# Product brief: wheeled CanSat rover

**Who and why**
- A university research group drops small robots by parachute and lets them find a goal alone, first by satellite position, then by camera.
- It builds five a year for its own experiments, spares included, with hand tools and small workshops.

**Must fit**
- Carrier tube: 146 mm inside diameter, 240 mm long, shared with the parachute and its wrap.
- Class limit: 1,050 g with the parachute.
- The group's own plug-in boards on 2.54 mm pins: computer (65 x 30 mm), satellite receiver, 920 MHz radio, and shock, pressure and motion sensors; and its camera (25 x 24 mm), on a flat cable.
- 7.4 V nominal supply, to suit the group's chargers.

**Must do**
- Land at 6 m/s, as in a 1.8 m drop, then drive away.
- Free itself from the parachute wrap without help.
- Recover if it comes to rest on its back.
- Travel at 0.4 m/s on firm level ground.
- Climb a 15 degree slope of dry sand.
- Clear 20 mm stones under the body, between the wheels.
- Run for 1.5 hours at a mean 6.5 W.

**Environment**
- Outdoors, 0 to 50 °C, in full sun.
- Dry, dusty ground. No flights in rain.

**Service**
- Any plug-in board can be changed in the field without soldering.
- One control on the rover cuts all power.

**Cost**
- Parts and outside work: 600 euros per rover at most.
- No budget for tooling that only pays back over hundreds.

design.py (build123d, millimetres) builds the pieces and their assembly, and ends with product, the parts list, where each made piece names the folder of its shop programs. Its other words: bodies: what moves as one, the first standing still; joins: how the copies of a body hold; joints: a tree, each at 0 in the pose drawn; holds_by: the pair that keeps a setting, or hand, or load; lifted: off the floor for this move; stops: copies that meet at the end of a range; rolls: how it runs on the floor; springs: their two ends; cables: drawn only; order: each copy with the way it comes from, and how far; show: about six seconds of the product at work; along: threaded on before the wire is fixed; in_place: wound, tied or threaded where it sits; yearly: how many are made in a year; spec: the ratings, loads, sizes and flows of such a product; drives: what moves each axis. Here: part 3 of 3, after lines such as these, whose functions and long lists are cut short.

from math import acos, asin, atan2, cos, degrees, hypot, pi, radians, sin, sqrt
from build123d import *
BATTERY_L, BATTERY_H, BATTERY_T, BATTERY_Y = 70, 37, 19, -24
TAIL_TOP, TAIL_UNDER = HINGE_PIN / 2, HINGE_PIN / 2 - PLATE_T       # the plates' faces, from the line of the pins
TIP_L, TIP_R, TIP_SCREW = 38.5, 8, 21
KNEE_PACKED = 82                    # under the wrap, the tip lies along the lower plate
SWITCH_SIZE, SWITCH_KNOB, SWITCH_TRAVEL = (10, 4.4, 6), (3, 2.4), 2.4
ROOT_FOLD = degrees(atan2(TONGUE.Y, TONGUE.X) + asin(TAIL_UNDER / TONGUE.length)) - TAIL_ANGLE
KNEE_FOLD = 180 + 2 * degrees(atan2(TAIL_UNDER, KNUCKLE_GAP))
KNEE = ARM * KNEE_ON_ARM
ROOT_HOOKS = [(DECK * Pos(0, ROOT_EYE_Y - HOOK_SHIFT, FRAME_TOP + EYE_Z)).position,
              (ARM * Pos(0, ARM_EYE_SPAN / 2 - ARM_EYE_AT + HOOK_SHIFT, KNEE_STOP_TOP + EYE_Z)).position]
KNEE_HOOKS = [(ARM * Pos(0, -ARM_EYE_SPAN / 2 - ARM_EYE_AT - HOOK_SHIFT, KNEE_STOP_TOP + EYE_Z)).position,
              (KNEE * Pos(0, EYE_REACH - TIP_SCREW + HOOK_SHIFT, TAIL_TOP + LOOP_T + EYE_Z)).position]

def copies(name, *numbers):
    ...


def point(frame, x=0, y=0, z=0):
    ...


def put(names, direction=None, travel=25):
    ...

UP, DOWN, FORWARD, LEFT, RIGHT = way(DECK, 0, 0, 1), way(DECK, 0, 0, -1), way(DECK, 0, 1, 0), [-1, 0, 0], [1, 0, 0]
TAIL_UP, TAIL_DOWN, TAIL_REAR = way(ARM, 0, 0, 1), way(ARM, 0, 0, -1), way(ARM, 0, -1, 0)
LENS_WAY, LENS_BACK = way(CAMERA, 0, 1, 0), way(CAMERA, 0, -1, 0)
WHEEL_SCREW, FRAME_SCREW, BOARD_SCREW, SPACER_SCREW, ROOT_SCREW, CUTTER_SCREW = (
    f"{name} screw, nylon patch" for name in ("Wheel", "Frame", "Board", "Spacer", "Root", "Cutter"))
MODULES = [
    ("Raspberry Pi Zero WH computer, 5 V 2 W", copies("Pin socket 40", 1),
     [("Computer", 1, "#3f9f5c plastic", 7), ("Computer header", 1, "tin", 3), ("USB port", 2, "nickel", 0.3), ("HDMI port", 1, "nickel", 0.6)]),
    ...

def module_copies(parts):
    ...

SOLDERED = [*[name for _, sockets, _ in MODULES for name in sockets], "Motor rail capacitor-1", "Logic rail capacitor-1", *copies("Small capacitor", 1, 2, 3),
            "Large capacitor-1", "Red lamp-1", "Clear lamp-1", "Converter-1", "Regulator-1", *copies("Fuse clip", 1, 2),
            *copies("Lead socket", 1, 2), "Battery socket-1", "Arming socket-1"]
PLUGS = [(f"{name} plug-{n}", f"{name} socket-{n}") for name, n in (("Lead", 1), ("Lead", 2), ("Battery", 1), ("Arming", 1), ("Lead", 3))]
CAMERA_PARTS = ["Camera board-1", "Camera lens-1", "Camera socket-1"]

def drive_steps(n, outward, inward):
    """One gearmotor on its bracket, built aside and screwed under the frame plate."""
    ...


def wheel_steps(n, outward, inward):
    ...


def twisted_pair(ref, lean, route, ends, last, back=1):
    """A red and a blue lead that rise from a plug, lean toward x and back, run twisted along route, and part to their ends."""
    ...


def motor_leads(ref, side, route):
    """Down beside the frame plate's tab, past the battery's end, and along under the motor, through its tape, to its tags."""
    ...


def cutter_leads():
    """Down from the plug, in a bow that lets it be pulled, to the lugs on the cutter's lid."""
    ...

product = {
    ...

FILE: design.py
    "stops": [
        {"joint": "tail root", "at": 0, "between": ["Hinge swing leaf-1", "Root block-1"]},
        {"joint": "tail root", "at": ROOT_FOLD, "between": ["Tail arm-1", "Lower plate-1"]},
        {"joint": "tail knee", "at": 0, "between": ["Hinge swing leaf-2", "Knee stop-1"]},
        {"joint": "tail knee", "at": KNEE_FOLD, "between": ["Tail tip-1", "Tail arm-1"]},
        *[{"joint": "main switch", "at": at, "between": ["Switch knob-1", "Main switch-1"]} for at in (0, SWITCH_TRAVEL)],
    ],
    "springs": [
        {"copy": "Root spring-1", "from": ["body", list(ROOT_HOOKS[0])], "to": ["tail arm", list(ROOT_HOOKS[1])]},
        {"copy": "Knee spring-1", "from": ["tail arm", list(KNEE_HOOKS[0])], "to": ["tail tip", list(KNEE_HOOKS[1])]},
    ],
    # The speed is that without load; at the rated torque a wheel makes 80 rpm. The peak is what 1.2 A give.
    "drives": [{"joint": f"{side} wheel", "by": [f"Gearmotor-{n}", f"Gearmotor shaft-{n}"], "rated": 0.18, "peak": 0.5, "speed": 720}
               for n, side in enumerate(("left", "right"), 1)],
    # Only its weight keeps the tail down, with 0.05 N m: it coasts to a stop, and braking and reversing are ramped at under 1 m/s2.
    "rolls": {"along": [0, 1, 0], "wheels": [["left wheel", "Outer tyre-1"], ["right wheel", "Outer tyre-2"]]},
    # Rails, with their highest currents
    #   7.4 V, 2.8 A  battery (8.4 V when full), its pair of leads, J1, slow 3 A fuse, MOSFET Q2; the main switch works Q2's gate (the stop: it cuts everything)
    #   7.4 V, 2.4 A  after the arming plug J4: motor driver and line cutter, which never work together. The A/D converter reads this rail, and
    #                 the computer holds the motors' duty to 1.2 A each and the rail above 6.7 V; at 6.8 V without load it parks and shuts down
    #   5 V, 2 A      converter U1: computer, camera (by its ribbon) and GPS
    #   3.3 V, 0.5 A  regulator U2: radio, bridge, sensors, A/D converter and the driver's logic
    # Loads and inputs
    #   left motor    5.5 ohm, 1.39 A at stall on a full pack even at full duty: driver channel A (1.5 A), J2, twisted pair
    #   right motor   the same: driver channel B, J3, twisted pair; with its inputs low the driver lets a motor coast, with both high it brakes
    #   line cutter   1.05 A and up to about 600 C: MOSFET Q1, which the one-shot U4 turns off after 3 s, J5, two leads to its ring lugs
    #   sensors       in their sockets: pressure, gyro and bridge on I2C, GPS on the UART, shock sensor by the A/D converter on SPI
    "cables": [
        *motor_leads("J2", -1, [(-14, -35.3, 34), (-24, -37.5, 30), (-35, -38.5, 23.5), (-43, -40.3, 17), (-44.5, -39.8, 9)]),
        *motor_leads("J3", 1, [(31, -37.5, 33), (38, -39, 29), (42.5, -40.3, 22), (44, -40.5, 15), (44, -39.3, 8)]),
        *twisted_pair("J1", 1, [(40, -37.3, 32), (46, -39, 27), (48.5, -40.5, 18), (49, -39.5, 9), (48.5, -33, 3)],
                      [[(43, BATTERY_Y - 1, z), (BATTERY_L / 2, BATTERY_Y, z)] for z in (2, -1)], (-1, 0, 0), back=3),
        *cutter_leads(),
    ],
    "order": [
        put("Frame plate-1"), put("Root eye-1", UP), put("Root block-1", DOWN),
        put(copies("Board spacer", 1, 2, 3, 4), UP), put(copies(SPACER_SCREW, 1, 2, 3, 4), DOWN),
        {"group": "tip", "steps": [
            put("Tail tip-1"), put(copies("Tail insert", 3, 4, 5), TAIL_UP), put("Skid loop-1", TAIL_REAR, 45), put("Tip eye-1", TAIL_UP), put("Skid screw-1", TAIL_UP)]},
        {"group": "tail", "steps": [
            put("Tail arm-1"), put(copies("Tail insert", 1, 2), TAIL_UP),
            put(["Hinge pin leaf-1", "Hinge swing leaf-1"], TAIL_UP), put(copies("Arm screw", 1, 2), TAIL_UP), put(copies("Arm nut", 1, 2), TAIL_DOWN),
            put(["Hinge pin leaf-2", "Hinge swing leaf-2"], TAIL_UP), put("Knee stop-1", TAIL_UP),
            put(copies("Lock washer", 1, 2), TAIL_UP), put(copies("Knee screw", 1, 2), TAIL_UP), put("Arm eye-1", TAIL_UP),
            put("@tip", TAIL_REAR, 30), put(copies("Knee washer", 1, 2), TAIL_UP), put(copies("Lock washer", 3, 4), TAIL_UP), put(copies("Tip screw", 1, 2), TAIL_UP),
            put("Knee spring-1", TAIL_UP)]},
        put("@tail", DOWN, 40),
        put(copies(ROOT_SCREW, 1, 2), UP), put(copies("Root nut", 1, 2), DOWN), put("Root spring-1", UP),
        put("Battery pad-1", DOWN), put("Battery-1", DOWN, 40), {"put": copies("Battery tie", 1, 2), "in_place": "tied"},
        *drive_steps(1, LEFT, RIGHT), *drive_steps(2, RIGHT, LEFT),
        {"group": "camera mount", "steps": [
            put("Camera post-1"), put("Post insert-1", UP), put("Post insert-2", DOWN),
            {"group": "camera", "steps": [
                put("Camera head-1"), put("Pivot nut-1", RIGHT), put(copies("Camera spacer", 1, 2, 3, 4), LENS_WAY), put(CAMERA_PARTS, LENS_WAY),
                put(copies("Camera screw", 1, 2, 3, 4), LENS_WAY), put(copies("Camera nut", 1, 2, 3, 4), LENS_BACK)]},
            put("@camera", RIGHT), put("Pivot screw-1", LEFT)]},
        put("@camera mount", FORWARD, 30),
        put(copies("Frame washer", 1, 2, 3, 4, 5), UP), put(copies(FRAME_SCREW, 1, 2, 3, 4, 5), UP),
        {"group": "carrier", "steps": [
            put("Carrier board-1"), put(SOLDERED, UP), put(["Main switch-1", "Switch knob-1"], UP), put("Lead socket-3", DOWN), put("Fuse-1", UP),
            put(copies("Module standoff", 1, 2, 3), UP), put([*copies("Standoff screw", 1, 2), "Sensor foot screw-1"], DOWN), put("GPS pad-1", UP)]},
        put("@carrier", UP), put(copies(BOARD_SCREW, 1, 2, 3, 4), UP),
        {"group": "underside", "steps": [
            put("Lower plate-1"), put("Battery pad-2", UP), put(copies("Battery stop", 1, 2), UP), put(copies("Battery stop screw", 1, 2), DOWN),
            put("Line cutter shield-1", UP), put("Line cutter guard-1", UP),
            {"group": "cutter lid", "steps": [
                put("Line cutter shield-2"),
                {"group": "cutter wire", "steps": [put("Line cutter wire-1"), put(copies("Terminal screw", 1, 2), DOWN), put(copies("Terminal nut", 1, 2), UP)]},
                put("@cutter wire", DOWN), put(copies("Terminal nut", 3, 4), UP), put(copies("Ring lug", 1, 2), UP), put(copies("Terminal nut", 5, 6), UP)]},
            put("@cutter lid", UP), put(copies(CUTTER_SCREW, 1, 2), DOWN), put(copies("Cutter nut", 1, 2), UP)]},
        put("@underside", DOWN), put(copies("Frame washer", 6, 7, 8, 9, 10), DOWN), put(copies(FRAME_SCREW, 6, 7, 8, 9, 10), DOWN),
        {"put": ["Lead plug-3"], "path": [[8 * v for v in DOWN], [30 * v for v in FORWARD]]},
        *[put(module_copies(parts), UP) for *_, parts in reversed(MODULES)],
        put("Sensor screw-1", UP), put("Memory card-1", LEFT), {"put": ["Camera ribbon-1"], "in_place": "threaded"},
        put([plug for plug, _ in PLUGS[:4]], UP),
        *wheel_steps(1, LEFT, RIGHT), *wheel_steps(2, RIGHT, LEFT),
    ],
    "show": [
        {"move": {"main switch": SWITCH_TRAVEL}, "light": True, "seconds": 0.4},
        {"move": {"tail root": ROOT_FOLD, "tail knee": KNEE_PACKED}, "seconds": 1},
        {"move": {"tail root": 0, "tail knee": 0}, "seconds": 0.6},
        {"move": {"roll": 600}, "seconds": 2.8},
        {"move": {"roll": 400}, "seconds": 1.6},
    ],
    # It lands at 6 m/s, as from 1.8 m. The tyres have 24 mm of free stroke only toward the lower front, so the parachute's wrap must be slung to land it there, with the axle level.
    # Elsewhere the camera, boards and folded tail leave 2 to 23 mm, and on hard ground they strike. The foam's force rises with its stroke, to 150 g:
    # that is the rating of the mounts, across the axle and along it.
    "spec": {"grams": 700, "volts": 7.4, "watts": 6.5, "run_hours": 1.5, "use": "vehicle, outdoor", "drop_mm": 1800, "celsius": [0, 50],
             "loads": [{"on": "Tail tip-1", "newtons": 8.2, "way": [0, 0, 1], "at": point(KNEE, y=-TIP_L, z=TAIL_UNDER)},      # both motors at stall
                       *[{"on": name, "newtons": newtons, "way": [0, 0, -1]}
                         for name, newtons in {"Gearmotor-1": 140, "Gearmotor-2": 140, "Battery-1": 147, "Carrier board-1": 135}.items()],
                       *[{"on": name, "newtons": 430, "way": [0, 0, 1]} for name in copies("Hub cup", 1, 2)],
                       {"on": "Hub cup-2", "newtons": 970, "way": LEFT},
                       *[{"joint": f"{side} wheel", "newton_metres": 0.5} for side in ("left", "right")]]},
}
